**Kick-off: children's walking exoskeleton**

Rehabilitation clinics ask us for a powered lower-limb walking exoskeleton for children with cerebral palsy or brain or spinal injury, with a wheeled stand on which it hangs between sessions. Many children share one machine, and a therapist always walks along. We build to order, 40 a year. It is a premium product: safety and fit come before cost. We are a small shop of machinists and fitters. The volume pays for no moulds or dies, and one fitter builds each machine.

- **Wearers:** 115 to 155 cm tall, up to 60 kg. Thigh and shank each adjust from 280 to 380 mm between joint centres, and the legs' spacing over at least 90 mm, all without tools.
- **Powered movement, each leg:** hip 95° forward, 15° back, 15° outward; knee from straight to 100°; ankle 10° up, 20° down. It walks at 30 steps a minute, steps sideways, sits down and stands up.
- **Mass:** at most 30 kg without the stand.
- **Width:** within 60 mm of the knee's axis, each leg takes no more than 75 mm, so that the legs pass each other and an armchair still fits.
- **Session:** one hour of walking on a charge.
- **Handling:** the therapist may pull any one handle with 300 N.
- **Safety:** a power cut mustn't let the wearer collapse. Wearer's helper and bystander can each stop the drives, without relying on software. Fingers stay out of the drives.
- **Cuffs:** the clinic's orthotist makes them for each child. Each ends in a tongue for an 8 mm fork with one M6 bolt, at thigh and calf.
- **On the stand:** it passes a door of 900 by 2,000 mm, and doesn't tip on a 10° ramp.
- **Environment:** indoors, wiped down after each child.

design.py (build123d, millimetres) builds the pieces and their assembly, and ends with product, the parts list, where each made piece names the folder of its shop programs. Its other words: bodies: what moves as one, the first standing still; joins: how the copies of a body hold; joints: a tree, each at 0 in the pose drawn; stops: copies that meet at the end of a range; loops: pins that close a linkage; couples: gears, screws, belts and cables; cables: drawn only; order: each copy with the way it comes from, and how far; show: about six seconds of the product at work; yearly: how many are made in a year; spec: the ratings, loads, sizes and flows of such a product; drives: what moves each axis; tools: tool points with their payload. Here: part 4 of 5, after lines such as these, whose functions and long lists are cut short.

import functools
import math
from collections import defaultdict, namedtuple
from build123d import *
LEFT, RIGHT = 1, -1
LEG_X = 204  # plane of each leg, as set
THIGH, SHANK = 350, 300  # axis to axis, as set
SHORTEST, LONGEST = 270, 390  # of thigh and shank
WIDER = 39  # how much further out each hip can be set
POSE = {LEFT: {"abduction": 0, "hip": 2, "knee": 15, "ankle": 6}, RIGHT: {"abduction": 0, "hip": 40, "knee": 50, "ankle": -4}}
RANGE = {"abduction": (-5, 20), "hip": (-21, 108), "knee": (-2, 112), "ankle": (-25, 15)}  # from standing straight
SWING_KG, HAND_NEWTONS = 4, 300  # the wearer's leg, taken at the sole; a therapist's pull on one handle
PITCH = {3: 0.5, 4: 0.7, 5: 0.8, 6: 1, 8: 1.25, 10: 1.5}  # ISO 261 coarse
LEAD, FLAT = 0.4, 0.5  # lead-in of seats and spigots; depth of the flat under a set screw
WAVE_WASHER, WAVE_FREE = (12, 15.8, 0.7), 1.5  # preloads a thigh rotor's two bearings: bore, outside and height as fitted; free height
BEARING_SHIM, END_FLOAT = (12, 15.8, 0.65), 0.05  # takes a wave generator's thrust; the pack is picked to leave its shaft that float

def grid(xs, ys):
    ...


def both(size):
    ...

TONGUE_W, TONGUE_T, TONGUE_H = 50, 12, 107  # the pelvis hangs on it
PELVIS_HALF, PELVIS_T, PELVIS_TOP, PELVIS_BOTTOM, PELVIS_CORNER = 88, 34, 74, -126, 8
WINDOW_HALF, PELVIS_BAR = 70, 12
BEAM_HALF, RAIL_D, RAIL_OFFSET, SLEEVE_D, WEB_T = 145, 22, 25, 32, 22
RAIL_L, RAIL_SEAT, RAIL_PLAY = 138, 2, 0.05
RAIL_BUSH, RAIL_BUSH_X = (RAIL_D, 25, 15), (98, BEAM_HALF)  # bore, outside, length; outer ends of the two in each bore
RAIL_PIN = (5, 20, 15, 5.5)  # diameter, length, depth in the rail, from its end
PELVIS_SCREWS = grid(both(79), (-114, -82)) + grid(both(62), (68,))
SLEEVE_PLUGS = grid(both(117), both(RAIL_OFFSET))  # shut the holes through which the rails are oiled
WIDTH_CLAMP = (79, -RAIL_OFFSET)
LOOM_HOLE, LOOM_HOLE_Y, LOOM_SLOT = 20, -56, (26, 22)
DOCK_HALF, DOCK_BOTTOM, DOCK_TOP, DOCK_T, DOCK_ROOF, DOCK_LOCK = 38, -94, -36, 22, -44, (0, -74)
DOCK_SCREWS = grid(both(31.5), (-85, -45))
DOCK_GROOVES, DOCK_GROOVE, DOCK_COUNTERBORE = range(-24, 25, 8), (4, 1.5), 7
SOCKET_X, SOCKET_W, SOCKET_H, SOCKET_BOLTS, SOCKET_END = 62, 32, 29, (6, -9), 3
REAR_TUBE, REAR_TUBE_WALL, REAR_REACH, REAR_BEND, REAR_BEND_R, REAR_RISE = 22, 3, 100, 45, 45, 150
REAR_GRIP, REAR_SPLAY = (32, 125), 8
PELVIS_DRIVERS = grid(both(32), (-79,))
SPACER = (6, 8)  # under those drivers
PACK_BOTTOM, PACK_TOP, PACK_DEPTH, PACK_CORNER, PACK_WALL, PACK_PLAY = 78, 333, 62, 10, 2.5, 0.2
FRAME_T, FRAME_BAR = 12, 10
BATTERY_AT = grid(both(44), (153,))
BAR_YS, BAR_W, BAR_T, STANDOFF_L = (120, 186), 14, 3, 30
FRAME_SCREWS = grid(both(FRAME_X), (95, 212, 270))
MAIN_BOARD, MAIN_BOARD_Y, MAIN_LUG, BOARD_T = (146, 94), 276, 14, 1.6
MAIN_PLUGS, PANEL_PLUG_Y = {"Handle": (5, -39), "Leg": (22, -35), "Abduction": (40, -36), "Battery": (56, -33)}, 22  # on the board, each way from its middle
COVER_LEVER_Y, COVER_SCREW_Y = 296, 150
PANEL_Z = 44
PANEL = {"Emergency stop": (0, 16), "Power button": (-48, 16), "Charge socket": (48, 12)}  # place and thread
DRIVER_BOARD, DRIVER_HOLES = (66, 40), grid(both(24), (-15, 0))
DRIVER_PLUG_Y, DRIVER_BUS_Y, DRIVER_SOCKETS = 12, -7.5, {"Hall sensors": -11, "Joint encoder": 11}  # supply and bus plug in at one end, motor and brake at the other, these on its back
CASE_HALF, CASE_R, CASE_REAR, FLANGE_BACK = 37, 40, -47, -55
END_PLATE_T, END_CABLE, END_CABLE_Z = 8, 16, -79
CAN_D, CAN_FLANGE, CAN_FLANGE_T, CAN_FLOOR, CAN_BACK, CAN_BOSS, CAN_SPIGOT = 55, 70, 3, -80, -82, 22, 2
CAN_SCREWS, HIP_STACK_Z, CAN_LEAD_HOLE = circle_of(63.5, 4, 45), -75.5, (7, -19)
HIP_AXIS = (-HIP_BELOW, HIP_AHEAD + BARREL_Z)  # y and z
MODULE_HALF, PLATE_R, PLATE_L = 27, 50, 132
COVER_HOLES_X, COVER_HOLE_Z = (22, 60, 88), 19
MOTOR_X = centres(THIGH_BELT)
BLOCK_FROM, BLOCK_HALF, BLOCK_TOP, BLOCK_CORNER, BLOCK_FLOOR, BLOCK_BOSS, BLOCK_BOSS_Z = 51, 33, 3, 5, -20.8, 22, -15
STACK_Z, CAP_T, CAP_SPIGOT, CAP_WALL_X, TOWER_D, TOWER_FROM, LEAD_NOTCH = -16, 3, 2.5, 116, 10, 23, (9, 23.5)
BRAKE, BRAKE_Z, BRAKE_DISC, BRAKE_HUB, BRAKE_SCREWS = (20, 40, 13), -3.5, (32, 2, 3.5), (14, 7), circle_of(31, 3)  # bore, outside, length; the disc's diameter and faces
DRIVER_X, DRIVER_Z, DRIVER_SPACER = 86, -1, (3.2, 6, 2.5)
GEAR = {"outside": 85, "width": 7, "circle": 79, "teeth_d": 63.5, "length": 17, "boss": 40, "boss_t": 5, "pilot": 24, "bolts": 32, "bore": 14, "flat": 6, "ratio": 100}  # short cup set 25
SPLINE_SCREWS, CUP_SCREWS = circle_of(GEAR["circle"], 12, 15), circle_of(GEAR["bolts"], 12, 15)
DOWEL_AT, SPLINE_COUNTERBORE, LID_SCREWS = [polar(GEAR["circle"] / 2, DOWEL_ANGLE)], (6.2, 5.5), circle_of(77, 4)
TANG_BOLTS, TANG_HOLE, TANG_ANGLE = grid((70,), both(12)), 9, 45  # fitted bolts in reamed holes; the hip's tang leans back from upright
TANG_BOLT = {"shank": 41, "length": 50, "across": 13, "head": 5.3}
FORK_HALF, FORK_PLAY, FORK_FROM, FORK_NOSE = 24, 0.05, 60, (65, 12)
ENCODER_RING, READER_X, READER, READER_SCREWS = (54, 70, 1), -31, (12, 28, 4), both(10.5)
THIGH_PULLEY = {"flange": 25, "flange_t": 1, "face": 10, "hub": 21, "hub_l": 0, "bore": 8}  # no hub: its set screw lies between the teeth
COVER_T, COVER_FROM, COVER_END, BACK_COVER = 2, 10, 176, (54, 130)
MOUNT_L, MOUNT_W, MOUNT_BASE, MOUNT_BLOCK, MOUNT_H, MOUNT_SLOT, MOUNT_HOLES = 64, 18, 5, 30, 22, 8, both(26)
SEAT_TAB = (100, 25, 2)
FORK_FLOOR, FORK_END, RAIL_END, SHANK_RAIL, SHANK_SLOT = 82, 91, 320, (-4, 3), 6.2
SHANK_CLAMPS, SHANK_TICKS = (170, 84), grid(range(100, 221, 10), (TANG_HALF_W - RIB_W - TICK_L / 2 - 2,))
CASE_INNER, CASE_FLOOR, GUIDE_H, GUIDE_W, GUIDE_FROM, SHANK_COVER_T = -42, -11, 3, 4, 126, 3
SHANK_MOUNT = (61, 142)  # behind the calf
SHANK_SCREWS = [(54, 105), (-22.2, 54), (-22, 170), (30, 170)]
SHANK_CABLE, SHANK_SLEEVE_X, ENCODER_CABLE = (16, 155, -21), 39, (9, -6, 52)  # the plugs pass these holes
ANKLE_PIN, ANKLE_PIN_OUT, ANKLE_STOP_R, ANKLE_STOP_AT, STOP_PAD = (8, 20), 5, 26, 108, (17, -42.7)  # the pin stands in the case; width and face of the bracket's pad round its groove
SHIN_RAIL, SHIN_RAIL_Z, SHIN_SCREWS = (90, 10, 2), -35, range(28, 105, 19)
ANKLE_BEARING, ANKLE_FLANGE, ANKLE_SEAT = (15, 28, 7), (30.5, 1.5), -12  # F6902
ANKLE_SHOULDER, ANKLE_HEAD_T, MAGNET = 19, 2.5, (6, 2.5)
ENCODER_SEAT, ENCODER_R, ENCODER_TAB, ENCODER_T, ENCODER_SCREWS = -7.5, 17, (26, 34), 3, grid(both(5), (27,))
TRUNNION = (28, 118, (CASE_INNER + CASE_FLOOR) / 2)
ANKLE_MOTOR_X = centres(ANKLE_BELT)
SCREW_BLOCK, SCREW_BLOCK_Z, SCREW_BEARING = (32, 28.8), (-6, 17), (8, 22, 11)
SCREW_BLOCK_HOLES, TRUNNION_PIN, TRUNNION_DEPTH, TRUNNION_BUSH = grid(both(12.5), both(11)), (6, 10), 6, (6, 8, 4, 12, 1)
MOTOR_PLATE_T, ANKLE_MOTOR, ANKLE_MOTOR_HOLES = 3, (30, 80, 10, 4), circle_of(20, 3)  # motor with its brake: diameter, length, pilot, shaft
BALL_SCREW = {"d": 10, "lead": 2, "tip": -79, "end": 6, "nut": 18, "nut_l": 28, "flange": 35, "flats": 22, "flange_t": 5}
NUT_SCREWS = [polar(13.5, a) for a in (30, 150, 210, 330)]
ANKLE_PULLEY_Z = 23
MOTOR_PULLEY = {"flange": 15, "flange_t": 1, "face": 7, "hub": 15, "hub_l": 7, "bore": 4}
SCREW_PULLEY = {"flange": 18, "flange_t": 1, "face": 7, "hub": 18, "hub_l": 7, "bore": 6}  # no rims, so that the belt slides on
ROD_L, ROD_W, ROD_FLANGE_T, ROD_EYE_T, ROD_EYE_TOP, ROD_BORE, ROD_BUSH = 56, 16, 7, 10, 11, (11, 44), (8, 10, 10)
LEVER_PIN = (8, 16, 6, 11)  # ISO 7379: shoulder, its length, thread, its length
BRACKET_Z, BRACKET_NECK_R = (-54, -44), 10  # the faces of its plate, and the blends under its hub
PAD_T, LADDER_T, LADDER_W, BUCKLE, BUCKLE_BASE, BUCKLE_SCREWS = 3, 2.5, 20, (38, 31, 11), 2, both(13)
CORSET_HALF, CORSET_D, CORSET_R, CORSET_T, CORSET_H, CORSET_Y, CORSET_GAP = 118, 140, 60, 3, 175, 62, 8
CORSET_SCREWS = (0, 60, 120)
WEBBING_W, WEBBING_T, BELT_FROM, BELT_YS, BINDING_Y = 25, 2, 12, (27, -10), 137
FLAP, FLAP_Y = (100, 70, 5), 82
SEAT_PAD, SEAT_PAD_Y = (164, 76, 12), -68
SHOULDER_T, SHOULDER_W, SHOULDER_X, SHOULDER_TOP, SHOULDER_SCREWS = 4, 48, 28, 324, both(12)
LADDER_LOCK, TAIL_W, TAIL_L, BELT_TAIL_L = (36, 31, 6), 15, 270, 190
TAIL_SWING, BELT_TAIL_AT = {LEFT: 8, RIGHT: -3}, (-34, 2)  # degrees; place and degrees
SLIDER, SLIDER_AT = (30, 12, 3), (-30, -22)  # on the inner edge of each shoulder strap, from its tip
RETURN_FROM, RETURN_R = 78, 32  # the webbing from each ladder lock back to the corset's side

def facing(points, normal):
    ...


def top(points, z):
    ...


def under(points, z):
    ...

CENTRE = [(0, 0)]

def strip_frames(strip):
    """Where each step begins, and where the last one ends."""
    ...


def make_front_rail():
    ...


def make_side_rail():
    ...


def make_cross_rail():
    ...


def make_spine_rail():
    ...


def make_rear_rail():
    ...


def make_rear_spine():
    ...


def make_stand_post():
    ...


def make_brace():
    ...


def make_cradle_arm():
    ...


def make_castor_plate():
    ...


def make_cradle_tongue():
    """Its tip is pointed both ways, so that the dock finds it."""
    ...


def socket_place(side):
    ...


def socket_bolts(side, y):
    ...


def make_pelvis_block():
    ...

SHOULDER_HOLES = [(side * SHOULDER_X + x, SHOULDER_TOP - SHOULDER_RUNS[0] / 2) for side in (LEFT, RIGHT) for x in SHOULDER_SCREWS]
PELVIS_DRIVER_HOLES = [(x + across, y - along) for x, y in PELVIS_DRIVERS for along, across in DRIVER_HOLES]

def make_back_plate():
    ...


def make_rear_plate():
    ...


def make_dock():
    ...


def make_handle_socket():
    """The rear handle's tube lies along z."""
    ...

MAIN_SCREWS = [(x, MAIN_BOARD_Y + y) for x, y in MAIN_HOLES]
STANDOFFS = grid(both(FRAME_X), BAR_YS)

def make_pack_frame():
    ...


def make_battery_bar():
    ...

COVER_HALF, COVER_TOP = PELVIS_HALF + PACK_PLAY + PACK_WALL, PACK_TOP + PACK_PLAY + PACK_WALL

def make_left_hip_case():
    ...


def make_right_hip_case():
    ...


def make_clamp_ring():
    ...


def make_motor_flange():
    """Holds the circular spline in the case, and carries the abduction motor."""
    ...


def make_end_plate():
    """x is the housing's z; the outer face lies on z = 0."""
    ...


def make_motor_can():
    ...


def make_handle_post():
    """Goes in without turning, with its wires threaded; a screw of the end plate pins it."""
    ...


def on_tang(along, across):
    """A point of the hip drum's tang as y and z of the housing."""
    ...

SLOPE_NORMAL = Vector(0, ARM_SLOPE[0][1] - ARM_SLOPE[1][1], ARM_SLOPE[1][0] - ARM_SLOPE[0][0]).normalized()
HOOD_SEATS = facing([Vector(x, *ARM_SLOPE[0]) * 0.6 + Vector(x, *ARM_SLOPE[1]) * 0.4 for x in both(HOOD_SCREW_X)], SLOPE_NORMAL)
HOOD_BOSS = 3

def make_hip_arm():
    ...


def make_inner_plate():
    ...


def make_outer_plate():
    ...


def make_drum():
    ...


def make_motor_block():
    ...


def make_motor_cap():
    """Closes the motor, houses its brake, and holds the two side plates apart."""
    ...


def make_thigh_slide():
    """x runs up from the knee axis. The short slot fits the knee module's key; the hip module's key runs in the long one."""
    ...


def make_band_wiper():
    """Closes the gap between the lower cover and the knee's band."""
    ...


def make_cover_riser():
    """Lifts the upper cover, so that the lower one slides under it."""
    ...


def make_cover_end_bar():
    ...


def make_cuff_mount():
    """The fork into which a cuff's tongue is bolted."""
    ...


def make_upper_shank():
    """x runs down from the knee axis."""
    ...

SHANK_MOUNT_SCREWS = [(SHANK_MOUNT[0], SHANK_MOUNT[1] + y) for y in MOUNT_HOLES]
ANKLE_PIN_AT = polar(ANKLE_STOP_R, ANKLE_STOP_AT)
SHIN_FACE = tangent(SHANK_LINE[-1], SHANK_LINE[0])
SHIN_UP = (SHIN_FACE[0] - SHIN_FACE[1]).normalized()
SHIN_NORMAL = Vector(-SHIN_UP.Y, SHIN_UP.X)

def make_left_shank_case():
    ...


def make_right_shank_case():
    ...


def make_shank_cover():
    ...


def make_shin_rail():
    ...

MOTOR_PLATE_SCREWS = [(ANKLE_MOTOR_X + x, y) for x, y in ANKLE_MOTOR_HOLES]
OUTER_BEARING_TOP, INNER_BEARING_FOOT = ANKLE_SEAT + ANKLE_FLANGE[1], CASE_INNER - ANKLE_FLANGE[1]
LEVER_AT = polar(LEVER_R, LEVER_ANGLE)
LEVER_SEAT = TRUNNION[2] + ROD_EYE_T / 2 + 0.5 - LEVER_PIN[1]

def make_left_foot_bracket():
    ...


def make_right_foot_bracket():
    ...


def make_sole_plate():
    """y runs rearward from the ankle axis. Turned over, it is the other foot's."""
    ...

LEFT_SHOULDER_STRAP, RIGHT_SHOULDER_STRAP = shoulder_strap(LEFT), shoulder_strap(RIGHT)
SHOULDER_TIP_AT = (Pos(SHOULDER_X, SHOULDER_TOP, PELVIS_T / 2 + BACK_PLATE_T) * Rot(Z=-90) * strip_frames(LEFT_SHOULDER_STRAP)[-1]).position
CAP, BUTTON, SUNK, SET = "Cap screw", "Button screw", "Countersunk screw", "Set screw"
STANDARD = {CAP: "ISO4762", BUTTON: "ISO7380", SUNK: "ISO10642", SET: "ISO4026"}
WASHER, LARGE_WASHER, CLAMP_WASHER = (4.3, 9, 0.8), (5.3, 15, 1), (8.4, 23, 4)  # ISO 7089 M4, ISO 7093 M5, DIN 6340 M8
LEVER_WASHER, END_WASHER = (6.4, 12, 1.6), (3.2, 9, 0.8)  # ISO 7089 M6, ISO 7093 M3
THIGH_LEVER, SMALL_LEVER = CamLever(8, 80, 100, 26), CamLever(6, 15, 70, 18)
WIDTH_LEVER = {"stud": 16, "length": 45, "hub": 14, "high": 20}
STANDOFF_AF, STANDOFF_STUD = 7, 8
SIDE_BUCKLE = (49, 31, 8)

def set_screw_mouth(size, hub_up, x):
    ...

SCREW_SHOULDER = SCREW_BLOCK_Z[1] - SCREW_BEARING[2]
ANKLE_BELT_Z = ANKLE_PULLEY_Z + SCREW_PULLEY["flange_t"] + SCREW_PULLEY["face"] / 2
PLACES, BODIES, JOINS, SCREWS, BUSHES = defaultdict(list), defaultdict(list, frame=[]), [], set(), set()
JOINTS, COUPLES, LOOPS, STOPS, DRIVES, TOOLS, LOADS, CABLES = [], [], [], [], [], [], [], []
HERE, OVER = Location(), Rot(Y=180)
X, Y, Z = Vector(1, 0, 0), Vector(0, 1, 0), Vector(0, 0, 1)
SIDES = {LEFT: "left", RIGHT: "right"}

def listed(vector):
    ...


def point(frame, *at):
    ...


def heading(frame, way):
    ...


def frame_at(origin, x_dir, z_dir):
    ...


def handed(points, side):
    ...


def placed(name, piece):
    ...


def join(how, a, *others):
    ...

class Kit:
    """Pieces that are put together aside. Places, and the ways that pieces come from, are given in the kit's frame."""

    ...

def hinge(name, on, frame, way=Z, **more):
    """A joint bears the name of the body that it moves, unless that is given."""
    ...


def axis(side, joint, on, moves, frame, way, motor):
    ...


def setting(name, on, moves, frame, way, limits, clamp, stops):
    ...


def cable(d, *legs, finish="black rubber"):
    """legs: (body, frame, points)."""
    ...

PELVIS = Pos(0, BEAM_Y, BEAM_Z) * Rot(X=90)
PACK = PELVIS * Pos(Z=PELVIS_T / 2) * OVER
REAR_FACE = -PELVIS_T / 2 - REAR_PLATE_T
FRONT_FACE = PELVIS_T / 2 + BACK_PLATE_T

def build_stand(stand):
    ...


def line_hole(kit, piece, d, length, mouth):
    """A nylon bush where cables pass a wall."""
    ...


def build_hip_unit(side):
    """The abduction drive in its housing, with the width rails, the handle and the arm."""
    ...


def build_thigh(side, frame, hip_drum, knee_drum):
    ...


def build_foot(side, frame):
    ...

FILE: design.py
def build_ankle_drive(side, case, foot):
    """The ball screw with its motor, which swings on trunnions in the shank case."""
    name = SIDES[side]
    body, spindle, rotor, rod = (f"{name} ankle {part}" for part in ("drive", "screw", "rotor", "pushrod"))
    pivot = Vector(point(case, side * TRUNNION[0], *TRUNNION[1:]))
    eye = Vector(point(foot, side * LEVER_AT[0], LEVER_AT[1], TRUNNION[2]))
    across = Vector(heading(case, Z))
    drive = Kit(body, frame_at(pivot, side * across.cross(pivot - eye), pivot - eye), body)
    reach, deck = (pivot - eye).length, SCREW_BLOCK_Z[1] + MOTOR_PLATE_T
    block = drive.put("Screw block")
    pins = drive.each("Trunnion pin", [facing([(0, way * (SCREW_BLOCK[1] / 2 - TRUNNION_DEPTH), 0)], way * Y)[0] for way in both(1)])
    drive.bearing("Screw bearing", Pos(Z=SCREW_SHOULDER), Z, body, spindle)
    join("press", block, *pins)

    push = drive.aside("pushrod", body=rod)
    pushrod = push.put("Pushrod", Pos(Z=-reach))
    join("press", pushrod, push.put("Rod bush", Pos(0, ROD_EYE_T / 2, -reach) * Rot(X=90), Y))
    nut, screw = push.step([push.place("Ball nut", Pos(Z=ROD_L - reach)), push.place("Ball screw", Rot(Z=90), spindle)])
    push.screws(CAP, 4, 12, top(NUT_SCREWS, ROD_L - reach + BALL_SCREW["flange_t"]))
    drive.take(push, -Z)
    drive.put("Bearing nut", Pos(Z=SCREW_BLOCK_Z[1]), body=spindle)
    drive.put("Motor plate", Pos(Z=SCREW_BLOCK_Z[1]))
    at = Pos(ANKLE_MOTOR_X, 0, SCREW_BLOCK_Z[1])
    motor = drive.step([drive.place("Ankle motor", at), drive.place("Ankle motor shaft", at * Rot(Z=90), rotor)], -Z)
    drive.screws(BUTTON, 3, 10, top(SCREW_BLOCK_HOLES, deck))
    drive.screws(BUTTON, 3, 6, top(MOTOR_PLATE_SCREWS, deck))
    pulleys = []
    for piece, size, x, on in (("Motor pulley", MOTOR_PULLEY, ANKLE_MOTOR_X, rotor), ("Screw pulley", SCREW_PULLEY, 0, spindle)):
        at = Pos(x, 0, ANKLE_BELT_Z) * Rot(Z=90)
        pulleys.append(drive.put(piece, at, body=on))
        drive.screws(SET, 3, 6, [at * set_screw_mouth(size, True, size["bore"] / 2 - FLAT + 6)], on)
    belt = drive.put("Ankle belt", Pos(Z=ANKLE_BELT_Z), "wound")  # endless: slid on, then drawn taut with the motor

    hinge(body, f"{name} lower shank", drive.frame, Y, range=[-8, 8])
    hinge(rod, body, drive.frame, type="slide", range=[-18, 28])
    hinge(spindle, body, drive.frame)
    hinge(rotor, body, drive.frame * Pos(X=ANKLE_MOTOR_X))
    LOOPS.append({"between": [rod, f"{name} foot"], "at": listed(eye), "axis": listed(across)})
    COUPLES.append({"follows": spindle, "drive": rod, "ratio": -360 / BALL_SCREW["lead"], "between": [screw, nut], "unit": True})
    COUPLES.append({"follows": rotor, "drive": spindle, "between": pulleys, "belt": belt})
    return drive, motor

def build_shank(side, frame):
    """The lower shank with its ankle drive and foot, in the ankle's frame."""
    name = SIDES[side]
    body, foot_body, turn = f"{name} lower shank", f"{name} foot", Rot(Z=-side * POSE[side]["ankle"])
    shank, (drive, motor) = Kit(body, frame, body), build_ankle_drive(side, frame, frame * turn)
    trunnion, outside = handed([TRUNNION[:2]], side), CASE_INNER - SHANK_COVER_T
    case = shank.put(f"{name.title()} shank case")
    join("press", case, *shank.each("Trunnion bush", under(trunnion, CASE_FLOOR), 40))
    join("glue", case, *shank.each("Cable sleeve 16x6", facing([(side * SHANK_SLEEVE_X, *SHANK_CABLE[1:])], side * X)))
    join("press", case, *shank.each("Ankle stop pin", under(handed([ANKLE_PIN_AT], side), CASE_INNER + ANKLE_PIN[1] - ANKLE_PIN_OUT)))
    shank.take(drive, -Z)
    lid = shank.aside("cover")
    cover = lid.put("Shank cover", Pos(Z=outside) if side == LEFT else Pos(Z=CASE_INNER) * OVER)
    join("press", cover, *lid.each("Trunnion bush", top(trunnion, CASE_INNER)))
    lid.put("Cuff mount", frame_at((side * SHANK_MOUNT[0], SHANK_MOUNT[1], outside), Y, -Z), -Z)
    lid.screws(BUTTON, 4, 14, under(handed(SHANK_MOUNT_SCREWS, side), outside - MOUNT_BASE))
    lid.each("Lock nut M4", top(handed(SHANK_MOUNT_SCREWS, side), CASE_INNER))
    shank.take(lid, -Z)
    shank.screws(BUTTON, 4, 10, under(handed(SHANK_SCREWS, side), outside))
    origin, up, normal = (Vector(side * v.X, v.Y) for v in (SHIN_FACE[1], SHIN_UP, SHIN_NORMAL))
    shin = frame_at(origin + Z * SHIN_RAIL_Z, up, normal)
    shank.put("Shin rail", shin, normal)
    shank.screws(BUTTON, 3, 6, [shin * at for at in top(grid(SHIN_SCREWS, (0,)), SHIN_RAIL[2])])

    near = shank.bearing("Ankle bearing", Pos(Z=OUTER_BEARING_TOP - ANKLE_BEARING[2]), Z, body, foot_body)
    shank.put("Ankle sleeve", way=-Z, body=foot_body)
    twin = shank.bearing("Twin bearing", Pos(Z=INNER_BEARING_FOOT + ANKLE_BEARING[2]), -Z, body, foot_body)
    far = shank.bearing("Ankle bearing", Pos(Z=INNER_BEARING_FOOT + ANKLE_BEARING[2]) * OVER, -Z, body, foot_body)
    shank.take(build_foot(side, frame * turn), -Z)
    shaft = shank.put("Ankle shaft", body=foot_body)
    shank.each("Ankle washer", under(CENTRE, BRACKET_Z[0]), body=foot_body)
    shank.screws(SUNK, 8, 20, under(CENTRE, BRACKET_Z[0]), foot_body)
    shank.put("Lever pin", turn * Pos(side * LEVER_AT[0], LEVER_AT[1], LEVER_SEAT + LEVER_PIN[1]), body=foot_body)
    join("press", case, near[0], twin[0], far[0])
    join("glue", shaft, shank.put("Encoder magnet", Pos(Z=OUTER_BEARING_TOP + ANKLE_HEAD_T - MAGNET[1]), body=foot_body))
    shank.put("Ankle encoder", Pos(Z=ENCODER_SEAT))
    shank.screws(SUNK, 3, 8, top(ENCODER_SCREWS, ENCODER_SEAT + ENCODER_T))
    axis(side, "ankle", body, foot_body, frame, -side * Z, motor)
    return shank, drive


Leg = namedtuple("Leg", "housing thigh knee case drive")
LEGS = {}


def build_leg(robot, side, unit, swing):
    name, pose, outward = SIDES[side], POSE[side], side * X
    arm, upper = f"{name} hip arm", f"{name} upper shank"
    hip = unit.frame * swing * frame_at((0, *HIP_AXIS), -Y, outward)
    thigh_frame, tang = hip * Rot(Z=-side * pose["hip"]), hip * Rot(Z=side * (180 - TANG_ANGLE))
    shank_frame = thigh_frame * Pos(X=THIGH) * Rot(Z=side * pose["knee"])
    case = shank_frame * Pos(X=SHANK) * Rot(Z=90)
    robot.take(build_thigh(side, thigh_frame, tang, shank_frame), Vector(heading(tang, -X)))
    robot.each("Tang bolt", [unit.frame * swing * at for at in facing([(FORK_HALF, *on_tang(*p)) for p in TANG_BOLTS], X)], 55, arm)
    robot.put("Hip hood", unit.frame * swing, Vector(heading(unit.frame * swing, SLOPE_NORMAL)), 90, arm)
    robot.screws(BUTTON, 3, 8, [unit.frame * swing * at * Pos(Z=HOOD_BOSS) for at in HOOD_SEATS], arm)
    rail = robot.put("Upper shank", shank_frame, Vector(heading(shank_frame, X)), body=upper)
    robot.each("Tang bolt", [shank_frame * at for at in top(TANG_BOLTS, FORK_HALF)], 55, upper)
    shank, drive = build_shank(side, case)
    robot.take(shank, Vector(heading(case, -Y)), RAIL_END)
    seats = [case * Pos(0, y, SHANK_RAIL[1]) * Rot(Z=-90) for y in SHANK_CLAMPS]
    washers = robot.each("Lever washer", seats, body=shank.body)
    levers = robot.each("Small lever", [at * Pos(Z=LEVER_WASHER[2]) for at in seats], body=shank.body)
    setting(f"{name} shank length", upper, shank.body, shank_frame, X, [SHORTEST - SHANK, LONGEST - SHANK], [washers[0], rail], [[lever, rail] for lever in levers])
    LEGS[side] = Leg(unit.frame, thigh_frame, thigh_frame * Pos(X=THIGH) * Rot(Z=180), case, drive.frame)


def pelvis_driver(at):
    """Its parts face the back plate, and its sockets the open window."""
    return frame_at((*at, PELVIS_T / 2 - SPACER[1] - BOARD_T), -Y, Z)


def build_pelvis(units):
    pelvis, face = Kit("pelvis", PELVIS, "frame"), PELVIS_T / 2
    block = pelvis.put("Pelvis block")
    line_hole(pelvis, block, LOOM_HOLE, PELVIS_HALF - WINDOW_HALF, [facing([(side * PELVIS_HALF, LOOM_HOLE_Y, 0)], side * X)[0] for side in SIDES])
    for x in RAIL_BUSH_X:
        seats = [at for side in SIDES for at in facing([(side * (x - RAIL_BUSH[2]), y, 0) for y in both(RAIL_OFFSET)], side * X)]
        join("press", block, *pelvis.each("Rail bush", seats, BEAM_HALF - WINDOW_HALF))
    pelvis.screws(SET, 3, 4, under(SLEEVE_PLUGS, -SLEEVE_D / 2))
    pins = {}
    for side, (unit, _, rails, rail_frames, _) in units.items():
        pelvis.take(unit, side * X, RAIL_L)
        seats = [PELVIS.inverse() * at * facing([(RAIL_D / 2 - RAIL_PIN[2], 0, RAIL_PIN[3])], X)[0] for at in rail_frames]
        pins[side] = pelvis.each("Rail pin", seats, 30, unit.body)
        for rail, pin in zip(rails, pins[side]):
            join("press", rail, pin)
    back = pelvis.put("Back plate", Pos(Z=face))
    pelvis.screws(SUNK, 5, 16, top(PELVIS_SCREWS, FRONT_FACE))
    pelvis.each("Board spacer", under(PELVIS_DRIVER_HOLES, face), 40)
    for at in PELVIS_DRIVERS:
        pelvis.put("Driver board", pelvis_driver(at), -Z)
    pelvis.screws(BUTTON, 3, 14, under(PELVIS_DRIVER_HOLES, face - SPACER[1] - BOARD_T))
    pelvis.put("Rear plate", Pos(Z=REAR_FACE), -Z)
    pelvis.screws(BUTTON, 5, 16, under(PELVIS_SCREWS, REAR_FACE))
    pelvis.put("Dock", Pos(Z=REAR_FACE) * OVER, -Z)
    pelvis.screws(CAP, 5, 20, under(DOCK_SCREWS, REAR_FACE - DOCK_T + DOCK_COUNTERBORE))
    for side, (unit, end_plate, rails, _, _) in units.items():
        seat = Pos(side * WIDTH_CLAMP[0], WIDTH_CLAMP[1], (RAIL_PLAY - RAIL_D) / 2 - WIDTH_LEVER["stud"]) * OVER * Rot(Z=-90)
        lever = pelvis.put("Width lever", seat, -Z)
        inward = LEG_X - CASE_HALF - END_PLATE_T - BEAM_HALF
        setting(f"{SIDES[side]} width", "frame", unit.body, PELVIS, side * X, [-inward, WIDER], [lever, rails[0]], [[end_plate, block], [pins[side][0], block]])
        socket = socket_place(side)
        tube = socket * frame_at((0, 0, face - SOCKET_END), -Z, X)
        pelvis.put("Handle socket", socket, -Y)
        handle = pelvis.put("Rear handle", tube, Vector(heading(tube, X)))
        pelvis.screws(BUTTON, 6, 40, socket_bolts(side, -SOCKET_H / 2))
        tip = tube * Pos(REAR_REACH, REAR_BEND_R) * Rot(Z=REAR_BEND) * Pos(REAR_RISE, -REAR_BEND_R) * Rot(Y=90)
        join("glue", handle, *pelvis.each("Rear grip", [tip], REAR_GRIP[1]))
        LOADS.append({"on": handle, "newtons": HAND_NEWTONS, "way": listed(Z), "at": point(PELVIS * tip, 0, 0, -REAR_GRIP[1] / 2)})
    return pelvis, back


def build_backpack(robot):
    rear = Y
    robot.put("Pack frame", PACK, rear)
    robot.screws(CAP, 4, 16, [PACK * at for at in top(FRAME_SCREWS, FRAME_T)])
    robot.put("Main board", PACK * Pos(0, MAIN_BOARD_Y, FRAME_T), rear)
    robot.screws(BUTTON, 3, 8, [PACK * at for at in top(MAIN_SCREWS, FRAME_T + BOARD_T)])
    robot.each("Battery", [PACK * Pos(*at) for at in BATTERY_AT], 60)
    robot.each("Standoff", [PACK * Pos(*at, FRAME_T) * Rot(Z=90) for at in STANDOFFS])
    robot.each("Battery bar", [PACK * Pos(0, y, FRAME_T + STANDOFF_L) for y in BAR_YS])
    robot.screws(BUTTON, 4, 8, [PACK * at for at in top(STANDOFFS, FRAME_T + STANDOFF_L + BAR_T)])
    cover = Kit("pack cover", PACK, "frame")
    cover.put("Pack cover")
    for piece, (x, thread) in PANEL.items():
        cover.each(piece, facing([(x, COVER_TOP, PANEL_Z)], Y), 40)
        cover.each(f"Panel nut M{thread}", facing([(x, COVER_TOP - PACK_WALL, PANEL_Z)], -Y), 40)
    robot.take(cover, rear)
    robot.screws(BUTTON, 4, 12, [PACK * facing([(side * COVER_HALF, COVER_SCREW_Y, FRAME_T / 2)], side * X)[0] for side in SIDES])
    seats = [PACK * frame_at((side * COVER_HALF, COVER_LEVER_Y, FRAME_T / 2), -Y, side * X) for side in SIDES]
    robot.each("Lever washer", seats)
    robot.each("Small lever", [at * Pos(Z=LEVER_WASHER[2]) for at in seats])


def build_harness(robot, back):
    ahead, front = -Y, FRONT_FACE + CORSET_D
    join("glue", back, robot.put("Seat pad", PELVIS * Pos(0, SEAT_PAD_Y, FRONT_FACE), ahead))
    vest = Kit("corset", PELVIS, "frame")
    corset = vest.put("Corset", frame_at((-CORSET_GAP, CORSET_Y, front), -X, -Z))
    join("glue", corset, vest.put("Corset liner", frame_at((-CORSET_GAP, CORSET_Y, front - CORSET_T), -X, -Z), Y, CORSET_H + 10))
    belts = {(y, side): vest.put("Corset belt", frame_at((side * BELT_FROM, y, front + WEBBING_T), side * X, -Z), side * X + Z) for y in (*BELT_YS, BINDING_Y) for side in SIDES}
    join("sew", corset, *belts.values(), vest.put("Corset flap", Pos(0, FLAP_Y, front)))
    for y in BELT_YS:
        join("sew", vest.put("Side buckle", Pos(0, y, front + WEBBING_T)), belts[y, LEFT], belts[y, RIGHT])
    hanging = frame_at((BELT_TAIL_AT[0], BELT_YS[0] + WEBBING_W / 2, front + WEBBING_T), -Y, Z) * Rot(Z=BELT_TAIL_AT[1])
    join("sew", belts[BELT_YS[0], RIGHT], vest.put("Belt tail", hanging))
    returns = {side: vest.put("Return strap", frame_at((side * RETURN_FROM, BELT_YS[0], SHOULDER_TIP_AT.Z), side * X, -Z), side * X + Z) for side in SIDES}
    for side in SIDES:
        join("sew", returns[side], belts[BELT_YS[0], side])
    robot.take(vest, ahead)
    seats = [PELVIS * at for at in top(grid((0,), CORSET_SCREWS), FRONT_FACE + CORSET_T)]
    robot.each("Large washer", seats)
    robot.screws(BUTTON, 5, 8, [at * Pos(Z=LARGE_WASHER[2]) for at in seats])
    for side, strip in ((LEFT, LEFT_SHOULDER_STRAP), (RIGHT, RIGHT_SHOULDER_STRAP)):
        anchor = PELVIS * frame_at((side * SHOULDER_X, SHOULDER_TOP, FRONT_FACE), -Y, Z)
        end = anchor * strip_frames(strip)[-1]
        tip = end * Rot(Z=side * TAIL_SWING[side])
        strap = robot.put(f"{SIDES[side].title()} shoulder strap", anchor, ahead)
        tail = robot.put("Strap tail", tip * Pos(LADDER_LOCK[0] / 3, 0, SHOULDER_T - WEBBING_T), ahead)
        join("sew", robot.put("Ladder lock", tip * Pos(LADDER_LOCK[0] / 4, 0, SHOULDER_T), ahead), strap, tail)
        join("sew", strap, returns[side], robot.put("Strap slider", end * Pos(SLIDER_AT[0], side * SLIDER_AT[1], SHOULDER_T), ahead))
    seats = [PELVIS * at for at in top(SHOULDER_HOLES, FRONT_FACE + SHOULDER_T)]
    robot.each("Washer M4", seats)
    robot.screws(BUTTON, 4, 10, [at * Pos(Z=WASHER[2]) for at in seats])


def build():
    robot = Kit("robot", HERE, "frame")
    build_stand(robot)
    units = {side: build_hip_unit(side) for side in SIDES}
    pelvis, back = build_pelvis(units)
    robot.take(pelvis, Z, TONGUE_H)
    robot.screws(BUTTON, 8, 20, [PELVIS * under([DOCK_LOCK], REAR_FACE - DOCK_T + DOCK_GROOVE[1])[0]])
    for side, (unit, *_, swing) in units.items():
        build_leg(robot, side, unit, swing)
    build_backpack(robot)
    build_harness(robot, back)
    return robot.steps


ORDER = build()

# Supply: two 25.55 V 40 A packs with their own protection, one for each side, each on a 40 A blade fuse on the main board. The charge socket has a 3 A fuse and a diode to each, and a charger on it bars the drives.
# Drive rails, 25.55 V, 32 A a side: through a bank of MOSFETs that charges them softly, and a 40 A relay, which so switches without current. The controller reads the voltage behind each.
# Stop circuit: the emergency stop and the handle's stop button lie in series, in two channels. One feeds the relays' coils and the brake rail, the other the MOSFETs' gates. Either cuts the drives without software.
# Brake rail, 25.55 V, 1.5 A, from either pack on a 3 A fuse: beside the CAN pair to each driver, which switches its brake. Without it, springs shut the brakes of hip, knee and ankle; abduction settles on its hard stop.
# Each leg: 26 A rated, 42 A peak, on an XT60 plug and a 4 mm2 loom. This is spliced in the thigh into flat 2.5 mm2 branches, with an XT30 plug for each driver.
# Hip and knee motor (11 A, 17 A peak), brake and encoder: to the driver beside them. Ankle motor (4 A, 8 A peak), brake and encoder: to the second driver in the knee module.
# Abduction motor (5.5 A, 12 A peak) and encoder: to the driver in the pelvis, on a 15 A fuse and XT30 plugs.
# Each motor's three phases end in a keyed MR30 plug, and its Hall, brake and encoder leads in latching plugs; these pass every bush between two units.
# Logic rails, 5 V and 3.3 V, under 0.5 A: made on each board from its own supply.
# Handle buttons, emergency stop, power button and charge socket: to the main board.
# Each loop at a hip and behind a knee is long enough for the widest or longest setting at the end of the joint's range. The thigh's slack rolls up beside the hip's motor block.
LOOM, BRANCH, FLAT_LINK, LEAD_WIRE, SIGNAL, WIRE = 8, 4, 2.5, 4.5, 2, 1.2
PLUG_Z, MAIN_EDGE = FRAME_T + BOARD_T + 3, MAIN_BOARD_Y - MAIN_BOARD[1] / 2  # plugs on the main board's lower edge
DRIVER_END, PLUG_PITCH = DRIVER_BOARD[0] / 2, 2.5  # JST XH


def pair(d, *legs):
    """Two leads side by side."""
    for shift in both(d / 2):
        cable(d, *[(body, Pos(X=shift) * frame, points) for body, frame, points in legs])


def wire_pelvis(side):
    name, housing = SIDES[side], LEGS[side].housing
    unit_body, back = f"{name} hip housing", side

    def pack(*points):
        return "frame", PACK, handed(points, -side)

    def pelvis(*points):
        return "frame", PELVIS, handed(points, side)

    def inside(*points):
        return unit_body, housing, handed(points, side)

    def thigh(*points):
        return f"{name} upper thigh", LEGS[side].thigh, [(x, back * y, z) for x, y, z in points]

    def driver(*points):
        return "frame", PELVIS * pelvis_driver(PELVIS_DRIVERS[side == LEFT]), points

    def bundle(points, dy, dz):
        return [(x, y + dy, z + dz) for x, y, z in points]

    def main(plug, lift):
        return MAIN_PLUGS[plug][0], MAIN_BOARD_Y + MAIN_PLUGS[plug][1], PLUG_Z + lift

    plug_x = PELVIS_DRIVERS[side == LEFT][0] + DRIVER_PLUG_Y
    pair(BRANCH, pack((56, 219, 34), (56, 228, 34), (56, 238, 29), main("Battery", -1)))
    cable(LOOM, pack(main("Leg", 6), (18, MAIN_EDGE + 2, 33), (6, 214, 32), (4.5, 190, 27), (4.5, 150, 27), (4.5, 90, 27)),
          pelvis((4.5, 50, -9), (4.5, -5, -9), (4.5, -34, -9), (14, -50, -8), (40, -56, -6), (70, -58, -4), (90, -58, -4), (116, -69, 2), (128, -102, 8), (128, -145, 16),
                 (146, -177, 26), (178, -179, 36), (198, -150, 46), (202, -115, 57)),
          thigh((28, 64, 0), (38, 51, 0), (50, 45.5, 0)))
    cable(BRANCH, pack(main("Abduction", 0), (28, MAIN_EDGE - 3, PLUG_Z + 7), (8, 218, 18), (4, 200, 17), (4, 150, 18), (4, 90, 18)),
          pelvis((4, 50, -1), (4, 0, 0), (4, -26, 5), (10, -39, 10), ((abs(plug_x) + 10) / 2, -41, 12), (abs(plug_x), -46, 12)))
    wires = 4 if side == RIGHT else 2  # a pair for each of the button's contacts
    for k in range(wires):
        (x, y, z), row, lane = main("Handle", 0), k // 2 * WIRE, Pos(X=(k % 2 - 0.5) * WIRE)
        y += (k - (wires - 1) / 2) * PLUG_PITCH
        legs = [pack((x, y, z), (x, y, z + 8), *bundle([(4, MAIN_EDGE, PLUG_Z + 14), (2, 205, 36), (2, 150, 34), (2, 90, 33)], 0, -row)),
                pelvis(*bundle([(2, 50, -15.5), (2, -30, -15.5), (14, -43, -15.5), (45, -49, -8), (70, -50, -3), (92, -50, -3), (104, -57, -12), (113, -74, -28), (127, -68, -48), (133, -38, -52), (139, -5, -44)], 0, row)),
                inside(*bundle([(-49, 5, -79), (-36, 5, -79), (-32, 15, -77), (-25, 32, -69), (-16, 43, -56), (-13, 45.4, -42), (-13, 45.4, -31), (-13, 52, -24), (-13, 70, -23), (-13, 170, -24), (-13, 181, -26)], row, 0))]
        cable(WIRE, *[(body, lane * frame, points) for body, frame, points in legs])
    # three phases and the Hall lead
    for (dy, dz), socket in zip(grid(both(SIGNAL / 2), both(SIGNAL / 2)), (-3.5, 0, 3.5, None)):
        x, hall = CAN_LEAD_HOLE[1] - dz, DRIVER_SOCKETS["Hall sensors"]
        end = [(hall + 8, 14, -11), (hall, DRIVER_PLUG_Y, -3)] if socket is None else [(8, 14, -10), (24, 22, -6), (DRIVER_END + 1, DRIVER_PLUG_Y + socket + 6, 1), (DRIVER_END, DRIVER_PLUG_Y + socket, 4)]
        cable(SIGNAL, inside((x, dy, CAN_FLOOR), (x, dy, CAN_BACK - 1), *bundle([(-26, 0, -86), (-36, 0, -81), (-49, 0, -79)], dy, dz)),
              pelvis(*bundle([(141, -10, -41), (136, -40, -46), (130, -72, -42), (115, -80, -24), (104, -62, -4), (92, -54, 4), (70, -54, 4), (58, -64, -5)], dy, dz)), driver(*end))
    socket = DRIVER_SOCKETS["Joint encoder"]
    cable(SIGNAL, inside((0, -40, -14), (0, -42.5, -20), (0, -43, -40), (-4, -41, -58), (-22, -31, -69), (-32, -14, -77), (-37, -5, -79), (-49, -5, -79)),
          pelvis((143, -15, -38), (139, -42, -41), (133, -76, -38), (115, -85, -21), (103, -67, -2), (92, -60, 4), (70, -60, 4), (58, -76, -8)), driver((socket - 1, 13, -11), (socket, DRIVER_PLUG_Y, -3)))


def wire_leg(side):
    name, leg = SIDES[side], LEGS[side]

    def hip(*points):
        return f"{name} upper thigh", leg.thigh, [(x, side * y, z) for x, y, z in points]

    def knee(*points):
        """y is rearward here too."""
        return f"{name} lower thigh", leg.knee, [(x, -side * y, z) for x, y, z in points]

    def shank(*points):
        return f"{name} lower shank", leg.case, handed(points, side)

    def flipped(points):
        return [(x, -y, z) for x, y, z in points]

    def along(end, points):
        """Points from the middle of a driver toward that end of it."""
        return [(DRIVER_X + end * x, y, z) for x, y, z in points]

    def plug(end, shift=0):
        """From the lane under the cover into the plug at that end of a driver."""
        return along(end, [(24, 46, -2 - shift), (39, 44.5, -1 - shift), (44 + shift, 42, 5), (41, 40, plug_z + shift), (DRIVER_END, 40, plug_z + shift)])

    def socket(way, which):
        return DRIVER_X - way * DRIVER_SOCKETS[which], BLOCK_HALF - 1, plug_z

    def own_leads(way):
        """Of the motor, brake and encoder beside the driver on that flank."""
        notch = LEAD_NOTCH[1] + 3
        for k in (-1, 0, 1):
            x = MOTOR_X + k * SIGNAL
            yield [(x, notch + 1.5, -1.5), (x, notch, 9), (x - way * 5, 28, 19), *along(-way, [(16, 38 + k * SIGNAL, 21.5), (35, 39.5 + k * SIGNAL, 21.5), (43, 39.5 + k * SIGNAL, 17), (40, 40, plug_z + 3.5 * k), (DRIVER_END, 40, plug_z + 3.5 * k)])]
        x, y, z = socket(way, "Hall sensors")
        yield [(MOTOR_X + way, notch - 1, -1.5), (MOTOR_X + way, notch - 2, 9), ((MOTOR_X + x) / 2, 24, 16), (x, 26, 14), (x, y, z)]
        yield [(MOTOR_X - way, notch - 1, -1.5), (MOTOR_X - way, notch - 2, 9), (MOTOR_X - way * 7, 25, 19), *along(-way, [(18, 35, 21.5), (36, 35.5, 21.5), (45, 37, 16), (44, 38, 0), (39, 39, bus_z), (DRIVER_END, 39, bus_z)])]
        x, y, z = socket(way, "Joint encoder")
        yield [(READER_X, 14, 15.4), (-26, 26, 17), (-10, 34, 18), (20, 36, 18), (46, 37, 20), (58, 35, 21), (66, 29, 20), (x - 5, 25, 17), (x, y, z)]

    plug_z, bus_z, splice = DRIVER_Z + DRIVER_PLUG_Y, DRIVER_Z + DRIVER_BUS_Y, (50, 45.5, 0)
    for points in own_leads(side):
        cable(SIGNAL, hip(*points))
        cable(SIGNAL, knee(*flipped(points)))
    cable(FLAT_LINK, hip(splice, *plug(side)[0 if side > 0 else 2:]))
    crossing = [(98, 45.5, 6), (103, 41, 15), (107, 36.5, 21.5), (110, 28, 19), (111, 15, 16.5), (111, -15, 16.5)]
    turn_x = 102 - (LONGEST - THIGH) / 2  # of the rolling loop
    rolling = [(109, -31, 16.5), (101, -39, 16.5), (turn_x, -39, 16.5), (turn_x - 8, -39, 8), (turn_x, -39, 0), (PLATE_L, -41, 0)]
    cable(FLAT_LINK, hip(splice, (70, 46, 4), *crossing, *rolling), knee((PLATE_L, -45, 0), *flipped(plug(side)[3 if side > 0 else 0:])))
    cable(FLAT_LINK, knee((PLATE_L - 6, -46, 2), *flipped(crossing[:-1]), *crossing[-2::-1], *plug(-side)[1 if side < 0 else 0:]))
    # the ankle's motor cable (three 0.75 mm2 cores and the brake's pair), its Hall lead and its encoder's lead
    _, y, z = SHANK_CABLE
    over_edge = [(66, 36, 21.5), (56, 40, 20), (44, 44, 11)]
    leads = [(LEAD_WIRE, 0, [*plug(side)[::-1], (56, 46, -3)] if side > 0 else [plug(side)[-1], (44, 42, 9)], [(-19, 84, -15), (-13, 70, -17)]),
             (SIGNAL, 3.5, [socket(-side, "Hall sensors"), (socket(-side, "Hall sensors")[0] - 3, 26, 18), *over_edge], [(-18, 84, -13), (-12, 72, -14)]),
             (SIGNAL, -3.5, [socket(-side, "Joint encoder"), (socket(-side, "Joint encoder")[0] - 3, 25, 19), *over_edge], [(-17, 78, -12.5), (-9, 60, -13), (-6, 52, -10), (-5, 45, -6), (-2, 34, -6)])]
    for d, shift, start, end in leads:
        cable(d, knee(*start, (36, 50, 3 + shift), (26, 63, shift), (4, 88, shift - 4)),
              shank((98, 248, shift - 8), (72, 222, shift - 12), (46, 212, shift - 20), (42, 192, shift - 28), (64, 188, shift - 30), (90, 182, shift - 26), (86, 161, z + shift),
                    (58, y + 1, z + shift), (40, y + 3, z + shift + 2), (22, 162 - shift / 8, -15 + shift / 2), (0, 161, -16 + shift), (-20, 155, -16 + shift), (-25.3, 137, -14.5 + shift / 2), (-24.5, 112, -14 + shift / 3), *end))


def seat_buckle(side):
    """Where the seat strap leaves a thigh's buckle."""
    reach = SEAT_TAB[0] - MODULE_HALF + SIDE_BUCKLE[0] - 17
    return f"{SIDES[side]} upper thigh", LEGS[side].thigh, [(COVER_HOLES_X[1], side * (PLATE_R + COVER_T + SEAT_TAB[2] + SIDE_BUCKLE[2] / 2), -reach)]


for side in SIDES:
    wire_pelvis(side)
    wire_leg(side)
for piece, (x, _) in PANEL.items():
    y = MAIN_BOARD_Y + PANEL_PLUG_Y
    for dz in both(WIRE) if piece == "Emergency stop" else (0,):
        pair(WIRE, ("frame", PACK, [(x, COVER_TOP - (18 if x > 0 else 26 if x else 28), PANEL_Z + dz), (x + 2 * dz, y, PANEL_Z - 3), (x + 2 * dz, y - 4, 30), (x + 2 * dz, y, PLUG_Z - 2)]))
cable(2 * WEBBING_T, seat_buckle(RIGHT), ("frame", PELVIS, [(-55, -128, 88), (0, -132, 62), (55, -130, 60)]), seat_buckle(LEFT), finish="#242427 fabric")

ALU, HARD_ALU, SHEET_ALU = "aluminium 6061-T6", "aluminium 7075-T6", "aluminium 5052-H32"
STEEL, STAINLESS, SHEET_STAINLESS = "mild steel S235", "stainless steel 303", "stainless steel 304"
BLACK, CREAM, BRIGHT, GREY = "#1d1d20 anodised", "#ece6cf paint", "aluminium", "#55575a plastic"
MADE = [
    (STEEL, CREAM, "Front rail, Rear rail, Side rail, Cross rail, Spine rail, Rear spine, Stand post, Brace, Cradle arm, Castor plate, Cradle tongue"),
    (ALU, BLACK, "Pelvis block, Dock, Handle socket, Battery bar, Cuff mount, Shin rail, Cover riser, Cover end bar, Band wiper"),
    (HARD_ALU, BLACK, "Back plate, Rear plate, Left hip case, Right hip case, Clamp ring, End plate, Hip arm, Inner plate, Outer plate, Drum, Thigh slide, Upper shank"),
    (HARD_ALU, BLACK, "Left shank case, Right shank case, Shank cover, Left foot bracket, Right foot bracket, Sole plate, Handle post"),
    (ALU, BRIGHT, "Pack frame, Motor flange, Motor can, Motor block, Motor cap, Gear lid, Gear spacer, Motor plate, Ankle sleeve"),
    (HARD_ALU, BRIGHT, "Width rail, Input shaft, Screw block, Pushrod"),
    (STAINLESS, "stainless steel", "Hip hub, Hip rotor shaft, Rotor shaft, Ankle shaft"),
    ("alloy steel 42CrMo4", "blackened steel", "Fixed hub"),  # from quenched and tempered bar
    (SHEET_STAINLESS, "stainless steel", "Rear handle, Width pointer"),
    (SHEET_ALU, "#0b0b0c paint", "Upper cover, Lower cover, Back cover"),
    (SHEET_ALU, "#4f8fc4 anodised", "Blue band"),
    ("PA12", GREY, "Left hip shell, Right hip shell, Hip hood, Handle head"),
    ("PA12", "black plastic", "Pack cover, Heel cup"),
    ("rubber", "black rubber", "Tread"),
    ("foam", "#38383c foam", "Insole, Seat pad, Corset liner"),
    ("fabric", "#242427 fabric", "Corset, Corset belt, Corset flap, Belt tail, Strap tail, Return strap, Seat tab, Toe pad, Instep pad"),
    ("fabric", "#38383e fabric", "Left shoulder strap, Right shoulder strap"),
    ("FR4", "green", "Main board, Driver board"),
]


def thread(d, start, end, male=False, pitch=None):
    return {"male": male, "d": d, "pitch": pitch or PITCH[d], "from": list(start), "to": list(end)}


def tappings(d, points, z0, z1):
    return [thread(d, (*at, z0), (*at, z1)) for at in points]


def unit(name, material, finish, grams, *threads, **more):
    return {"bought": name, "material": material, "finish": finish, "grams": grams, **({"threads": list(threads)} if threads else {}), **more}


def set_thread(size, hub_up):
    return thread(3, *(listed(set_screw_mouth(size, hub_up, d / 2).position) for d in (size["bore"], size["hub"])))


def rings(piece, name, outer, inner):
    return {f"{piece} {part} ring": unit(name, "bearing steel", "ground steel", grams) for part, grams in (("outer", outer), ("inner", inner))}


def panel_thread(d):
    return thread(d, (0, 0, 0), (0, 0, -12), True, 1)


THIGH_MOTOR_NAME = "frameless torque motor 60 x 10, bore 33, 0.5 N m, 24 V winding 11 A, Hall sensors"
HIP_MOTOR_NAME = "frameless torque motor 50 x 14, bore 26, 0.5 N m, 1.4 N m peak, 24 V winding 5.5 A, Hall sensors"
ANKLE_MOTOR_NAME = "brushless motor 30 x 80 with spring-applied brake 0.15 N m, 24 V 75 W, 0.11 N m, Hall sensors"
BRAKE_NAME = "spring-applied holding brake 40 x 13, 0.32 N m, 24 V 6 W"
THIGH_GEAR_NAME = "strain wave reducer, short cup component set 25, 100 to 1, 47 N m at 2000 rpm, 75 N m mean load, 110 N m peak"
HIP_GEAR_NAME = "strain wave reducer, high-torque cup component set 20, 160 to 1, 52 N m at 2000 rpm, 64 N m mean load, 120 N m peak"
BALL_SCREW_NAME = "ball screw and nut 10 x 2, thread 85 long, 2.4 kN"
CASTOR_NAME = "swivel castor with brake, 50 x 20 polyurethane, plate 60 x 60, 40 kg"
JOINT_ENCODER_NAME, HIP_ENCODER_NAME = "magnetic encoder ring and reader 70, absolute 18 bit, 5 V", "magnetic encoder ring and reader 56, absolute 16 bit, 5 V"
BOUGHT = {
    # Cap screws are class 12.9, the others A2-70. All of them, the tang bolts and the bearing nuts go in with medium threadlocker.
    **{f"{kind} M{d}x{length}": {"bought": f"{STANDARD[kind]} M{d}x{length}", "finish": "blackened steel" if kind == CAP else "stainless steel"} for kind, d, length in sorted(SCREWS)},
    "Washer M4": {"bought": "ISO7089 M4"},
    "Lever washer": {"bought": "ISO7089 M6"},
    "Lock nut M4": {"bought": "ISO10511 M4"},
    "Lock nut M8": {"bought": "ISO7040 M8"},
    "Bearing nut": {"bought": "ISO4035 M8x1"},
    "Rail pin": {"bought": "ISO2338 5x20"},
    "Trunnion pin": {"bought": "ISO2338 6x10"},
    "Encoder magnet": {"bought": "MAGNET 6x2.5"},
    "Small bearing outer ring": {"bought": "BEARING 688"},
    "Small bearing inner ring": {"bought": "BEARING 688"},
    **rings("Roller bearing", "crossed roller bearing 40 x 65 x 10, split outer ring, 10.6 kN", 92.7, 67.3),
    **rings("Lid bearing", "ball bearing 6802-2RS, 15 x 24 x 5", 4.5, 2.7),
    **rings("Ankle bearing", "full-complement flanged ball bearing F6902-2RS, 15 x 28 x 7, 3.6 kN static", 13, 7),
    **rings("Twin bearing", "full-complement ball bearing 6902-2RS, 15 x 28 x 7, 3.6 kN static", 11, 7),
    **rings("Screw bearing", "double-row angular contact bearing 30/8-2RS, 8 x 22 x 11", 13, 7),
    "End washer": unit("large or penny washer ISO7093 M3, 9 x 0.8, zinc steel", "zinc steel", "zinc steel", 0.35),
    "Large washer": unit("large or penny washer ISO7093 M5, 15 x 1, zinc steel", "zinc steel", "zinc steel", 1.2),
    "Clamp washer": unit("hardened clamping washer DIN 6340 M8, 23 x 4", "hardened steel", "blackened steel", 11),
    "Ankle washer": unit("countersunk washer M8, 25 x 3.5, stainless", "stainless steel", "stainless steel", 9),
    "Wave washer": unit(f"wave spring washer for a 16 mm bearing, 15.8 x 12, free height {WAVE_FREE}, 20 N as fitted", "spring steel", "blackened steel", 0.15),
    "Bearing shim": unit(f"shim rings for a 16 mm bearing seat, 15.8 x 12, pack of {BEARING_SHIM[2]} in steps of 0.05", "steel strip, cold rolled", "bright steel", 0.42),
    "Tang bolt": unit("hexagon reamer bolt M8 x 50, shank 9 h6 x 41, class 10.9", "alloy steel", "zinc steel", 29, thread(8, (0, 0, -TANG_BOLT["shank"]), (0, 0, -TANG_BOLT["length"]), True)),
    "Rail bush": unit("wrapped composite bush 22 x 25 x 15, PTFE-lined", "steel and ptfe", "bronze", 12),
    "Insulating spacer": unit("nylon round spacer M3 x 2.5, plain, outside 6", "nylon", "white plastic", 0.06),
    "Spline dowel": unit("hardened diamond locating pin 3 x 24, shank 3 m6, head 2.98 x 8", "hardened steel", "ground steel", 1.2),
    "Ankle stop pin": unit("hardened dowel pin ISO 8734, 8 m6 x 20", "hardened steel", "ground steel", 7.8),
    "Brake": unit(BRAKE_NAME, "steel and copper", "black steel", 72, *tappings(3, BRAKE_SCREWS, BRAKE[2], BRAKE[2] - 5)),
    "Brake disc": unit(BRAKE_NAME, "steel with friction linings", "grey steel", 8),
    **{f"Cable bush {d}x{length}": unit(f"nylon cable bush for a {d} mm hole, {length} long", "nylon", "black plastic", round(d * (length + 2) / 450, 2)) for d, length in sorted(BUSHES)},
    "Cable sleeve 5x3": unit("plain nylon cable sleeve for a 5 mm hole, 3 long", "nylon", "black plastic", 0.03),
    "Cable sleeve 16x6": unit("plain nylon cable sleeve for a 16 mm hole, 6 long", "nylon", "black plastic", 0.2),
    "Stop pin": unit("hardened dowel pin ISO 8734, 5 m6 x 12", "hardened steel", "ground steel", 1.8),
    "Board spacer": unit("aluminium round spacer M3 x 8, plain, outside 6", "aluminium", "aluminium", 0.4),
    "Standoff": unit("brass hexagon standoff M4 x 30, male and female", "brass", "nickel", 10,
                     thread(4, (0, 0, 0), (0, 0, -STANDOFF_STUD), True), *tappings(4, CENTRE, STANDOFF_L, STANDOFF_L - 10)),
    "Lever pin": unit("ISO 7379 shoulder screw, 8 f9 x 16, M6", "alloy steel", "bright steel", 13, thread(6, (0, 0, -LEVER_PIN[1]), (0, 0, -LEVER_PIN[1] - LEVER_PIN[3]), True)),
    "Trunnion bush": unit("flanged plain bush 6 x 8 x 4, flange 12, plastic", "filled pa6 with solid lubricant", "grey plastic", 0.2),
    "Rod bush": unit("wrapped composite bush 8 x 10 x 10", "steel and ptfe", "bronze", 2),
    "Thigh lever": unit("cam lever M8 x 80, lever 100 mm, clamps with 8 kN", "aluminium and steel", "black paint", 110, thread(8, (0, 0, -45), (0, 0, -THIGH_LEVER.stud), True)),
    "Small lever": unit("cam lever M6 x 15, lever 70 mm, clamps with 4 kN", "aluminium and steel", "#77787a paint", 35, thread(6, (0, 0, 0), (0, 0, -SMALL_LEVER.stud), True)),
    "Width lever": unit("adjustable clamping lever M6 x 16, lever 45 mm, zinc", "zinc", "black paint", 37, thread(6, (0, 0, 0), (0, 0, -WIDTH_LEVER["stud"]), True)),
    "Thigh stator": unit(THIGH_MOTOR_NAME, "silicon steel and copper", "copper", 140),
    "Thigh rotor": unit(THIGH_MOTOR_NAME, "steel ring with neodymium magnets", "nickel", 46),
    "Hip stator": unit(HIP_MOTOR_NAME, "silicon steel and copper", "copper", 125),
    "Hip rotor": unit(HIP_MOTOR_NAME, "steel ring with neodymium magnets", "nickel", 43),

    "Ankle motor": unit(ANKLE_MOTOR_NAME, "steel and copper", "black steel", 285, *tappings(3, ANKLE_MOTOR_HOLES, 0, -5)),
    "Ankle motor shaft": unit(ANKLE_MOTOR_NAME, "steel", "bright steel", 3),
    "Circular spline": unit(THIGH_GEAR_NAME, "cast iron", "grey steel", 125, *tappings(3, SPLINE_SCREWS + LID_SCREWS, 0, GEAR["width"])),
    "Flexspline": unit(THIGH_GEAR_NAME, "alloy steel", "bright steel", 45),
    "Wave generator": unit(THIGH_GEAR_NAME, "bearing steel", "bright steel", 90),
    "Hip circular spline": unit(HIP_GEAR_NAME, "cast iron", "grey steel", 105),
    "Hip flexspline": unit(HIP_GEAR_NAME, "alloy steel", "bright steel", 45),
    "Hip wave generator": unit(HIP_GEAR_NAME, "bearing steel", "bright steel", 95),
    "Ball screw": unit(BALL_SCREW_NAME, "bearing steel", "bright steel", 58, thread(8, (0, 0, SCREW_BLOCK_Z[1] - 1), (0, 0, ANKLE_PULLEY_Z), True, 1)),
    "Ball nut": unit(BALL_SCREW_NAME, "bearing steel", "grey steel", 49),
    "Thigh pulley": unit("timing pulley HTD 3M without hub, 22 teeth, 9 mm belt, bore 8", "aluminium 6061", "aluminium", 12, set_thread(THIGH_PULLEY, False)),
    "Motor pulley": unit("timing pulley GT2, 16 teeth, 6 mm belt, bore 4", "aluminium 6061", "aluminium", 6, set_thread(MOTOR_PULLEY, True)),
    "Screw pulley": unit("timing pulley GT2 without flanges, 44 teeth, 6 mm belt, bore 6", "aluminium 6061", "aluminium", 14, set_thread(SCREW_PULLEY, True)),
    "Thigh belt": unit("timing belt round-tooth 3 mm, 9 wide, endless, 261 long, 87 teeth", "rubber", "black rubber", 5, flexible=True),
    "Ankle belt": unit("timing belt round-tooth 2 mm, 6 wide, endless, 132 long, 66 teeth", "rubber", "black rubber", 1.2, flexible=True),
    "Encoder ring": unit(JOINT_ENCODER_NAME, "magnetised steel", "black steel", 10),
    "Encoder reader": unit(JOINT_ENCODER_NAME, "potted board", "green plastic", 3),
    "Hip encoder ring": unit(HIP_ENCODER_NAME, "magnetised steel", "black steel", 16),
    "Hip encoder reader": unit(HIP_ENCODER_NAME, "potted board", "black plastic", 2),
    "Ankle encoder": unit("on-axis magnetic angle sensor module, absolute 14 bit, 5 V", "potted board", "black plastic", 7),
    "Battery": unit("lithium-ion battery pack 7S2P, 25.55 V 5.7 Ah, 40 A, with protection board and thermistor", "lithium-ion cells", "#1f5fb5 plastic", 720),
    "Emergency stop": unit("mushroom emergency stop M16, twist release, 2 NC, 3 A", "plastic", "red plastic", 20, panel_thread(16)),
    "Power button": unit("latching push switch M16, 30 V 3 A", "stainless steel", "stainless steel", 14, panel_thread(16)),
    "Start button": unit("momentary push button 16 mm, 1 NO, 30 V 3 A", "plastic", "black plastic", 8),
    "Stop button": unit("latching push button 16 mm, red, 2 NC, 30 V 3 A", "plastic", "red plastic", 8),
    "Charge socket": unit("DC barrel socket, panel 5.5 x 2.5, M12, 30 V 5 A", "plastic", "black plastic", 5, panel_thread(12)),
    **{f"Panel nut M{d}": unit(f"panel nut M{d} x 1", "brass", "nickel", d * d / 100, thread(d, (0, 0, 0), (0, 0, 3), pitch=1)) for d in (12, 16)},
    "Handle grip": unit("rubber handle grip 26 x 90, for 19 mm tube", "rubber", "black rubber", 25),
    "Rear grip": unit("foam handle grip 32 x 125, closed end, for 22 mm tube", "foam", "black foam", 14),
    "Tube plug": unit("end plug for square tube 40 x 40 x 4", "LDPE", "#ece6cf plastic", 10),
    "Castor top": unit(CASTOR_NAME, "zinc steel", "zinc steel", 86),
    "Castor fork": unit(CASTOR_NAME, "zinc steel", "zinc steel", 137),
    "Castor wheel": unit(CASTOR_NAME, "polyurethane", "#c42b2b plastic", 33),
    "Ratchet buckle": unit("ratchet buckle for 20 mm ladder strap", "aluminium and nylon", "black plastic", 22, *tappings(3, grid((0,), BUCKLE_SCREWS), 0, 6)),
    "Ladder strap": unit("toothed ladder strap 20 x 230", "rubber", "black plastic", 12, flexible=True),
    "Side buckle": unit("acetal quick-release buckle for 25 mm webbing", "pom", "black plastic", 6),
    "Strap slider": unit("chest strap slider for 25 mm webbing, acetal, light grey", "pom", "#c9c9c6 plastic", 1.3),
    "Ladder lock": unit("ladder lock 25 mm, acetal, black", "pom", "black plastic", 4),
}
PIECES = {name: {"folder": name.lower().replace(" ", "_"), "material": material, "finish": finish} for material, finish, names in MADE for name in names.split(", ")} | BOUGHT


def gait(seconds, left, right):
    """Abduction, hip, knee and ankle of each leg, from standing straight."""
    poses = {LEFT: left, RIGHT: right}
    return {"move": {f"{SIDES[side]} {joint}": angle - POSE[side][joint] for side in SIDES for joint, angle in zip(RANGE, poses[side])}, "seconds": seconds}


SHOW = [
    gait(0.7, (0, -15, 12, 12), (0, 28, 5, 0)),
    gait(0.8, (0, 15, 62, -18), (0, 5, 12, 5)),
    gait(0.8, (0, 28, 5, 0), (0, -15, 12, 12)),
    gait(0.8, (0, 5, 12, 5), (0, 15, 62, -18)),
    gait(1, (15, 5, 8, 0), (15, 5, 8, 0)),
    gait(1.2, (0, 60, 90, 10), (0, 0, 3, 0)),
    gait(1.2, *(POSE[side].values() for side in SIDES)),
]

if __name__ == "__main__":
    assembly = Compound(children=[
        *placed("Front rail", make_front_rail()),  # Front rail
        *placed("Rear rail", make_rear_rail()),  # Rear rail
        *placed("Side rail", make_side_rail()),  # Side rail
        *placed("Cross rail", make_cross_rail()),  # Cross rail
        *placed("Spine rail", make_spine_rail()),  # Spine rail
        *placed("Rear spine", make_rear_spine()),  # Rear spine
        *placed("Stand post", make_stand_post()),  # Stand post
        *placed("Brace", make_brace()),  # Brace
        *placed("Cradle arm", make_cradle_arm()),  # Cradle arm
        *placed("Castor plate", make_castor_plate()),  # Castor plate
        *placed("Cradle tongue", make_cradle_tongue()),  # Cradle tongue
        *placed("Pelvis block", make_pelvis_block()),  # Pelvis block
        *placed("Dock", make_dock()),  # Dock
        *placed("Handle socket", make_handle_socket()),  # Handle socket
        *placed("Battery bar", make_battery_bar()),  # Battery bar
        *placed("Handle post", make_handle_post()),  # Handle post
        *placed("Cuff mount", make_cuff_mount()),  # Cuff mount
        *placed("Shin rail", make_shin_rail()),  # Shin rail
        *placed("Cover riser", make_cover_riser()),  # Cover riser
        *placed("Cover end bar", make_cover_end_bar()),  # Cover end bar
        *placed("Band wiper", make_band_wiper()),  # Band wiper
        *placed("Back plate", make_back_plate()),  # Back plate
        *placed("Rear plate", make_rear_plate()),  # Rear plate
        *placed("Left hip case", make_left_hip_case()),  # Left hip case
        *placed("Right hip case", make_right_hip_case()),  # Right hip case
        *placed("Clamp ring", make_clamp_ring()),  # Clamp ring
        *placed("End plate", make_end_plate()),  # End plate
        *placed("Hip arm", make_hip_arm()),  # Hip arm
        *placed("Inner plate", make_inner_plate()),  # Inner plate
        *placed("Outer plate", make_outer_plate()),  # Outer plate
        *placed("Drum", make_drum()),  # Drum
        *placed("Thigh slide", make_thigh_slide()),  # Thigh slide
        *placed("Upper shank", make_upper_shank()),  # Upper shank
        *placed("Left shank case", make_left_shank_case()),  # Left shank case
        *placed("Right shank case", make_right_shank_case()),  # Right shank case
        *placed("Shank cover", make_shank_cover()),  # Shank cover
        *placed("Left foot bracket", make_left_foot_bracket()),  # Left foot bracket
        *placed("Right foot bracket", make_right_foot_bracket()),  # Right foot bracket
        *placed("Sole plate", make_sole_plate()),  # Sole plate
        *placed("Pack frame", make_pack_frame()),  # Pack frame
        *placed("Motor flange", make_motor_flange()),  # Motor flange
        *placed("Motor can", make_motor_can()),  # Motor can
        *placed("Motor block", make_motor_block()),  # Motor block
        *placed("Motor cap", make_motor_cap()),  # Motor cap
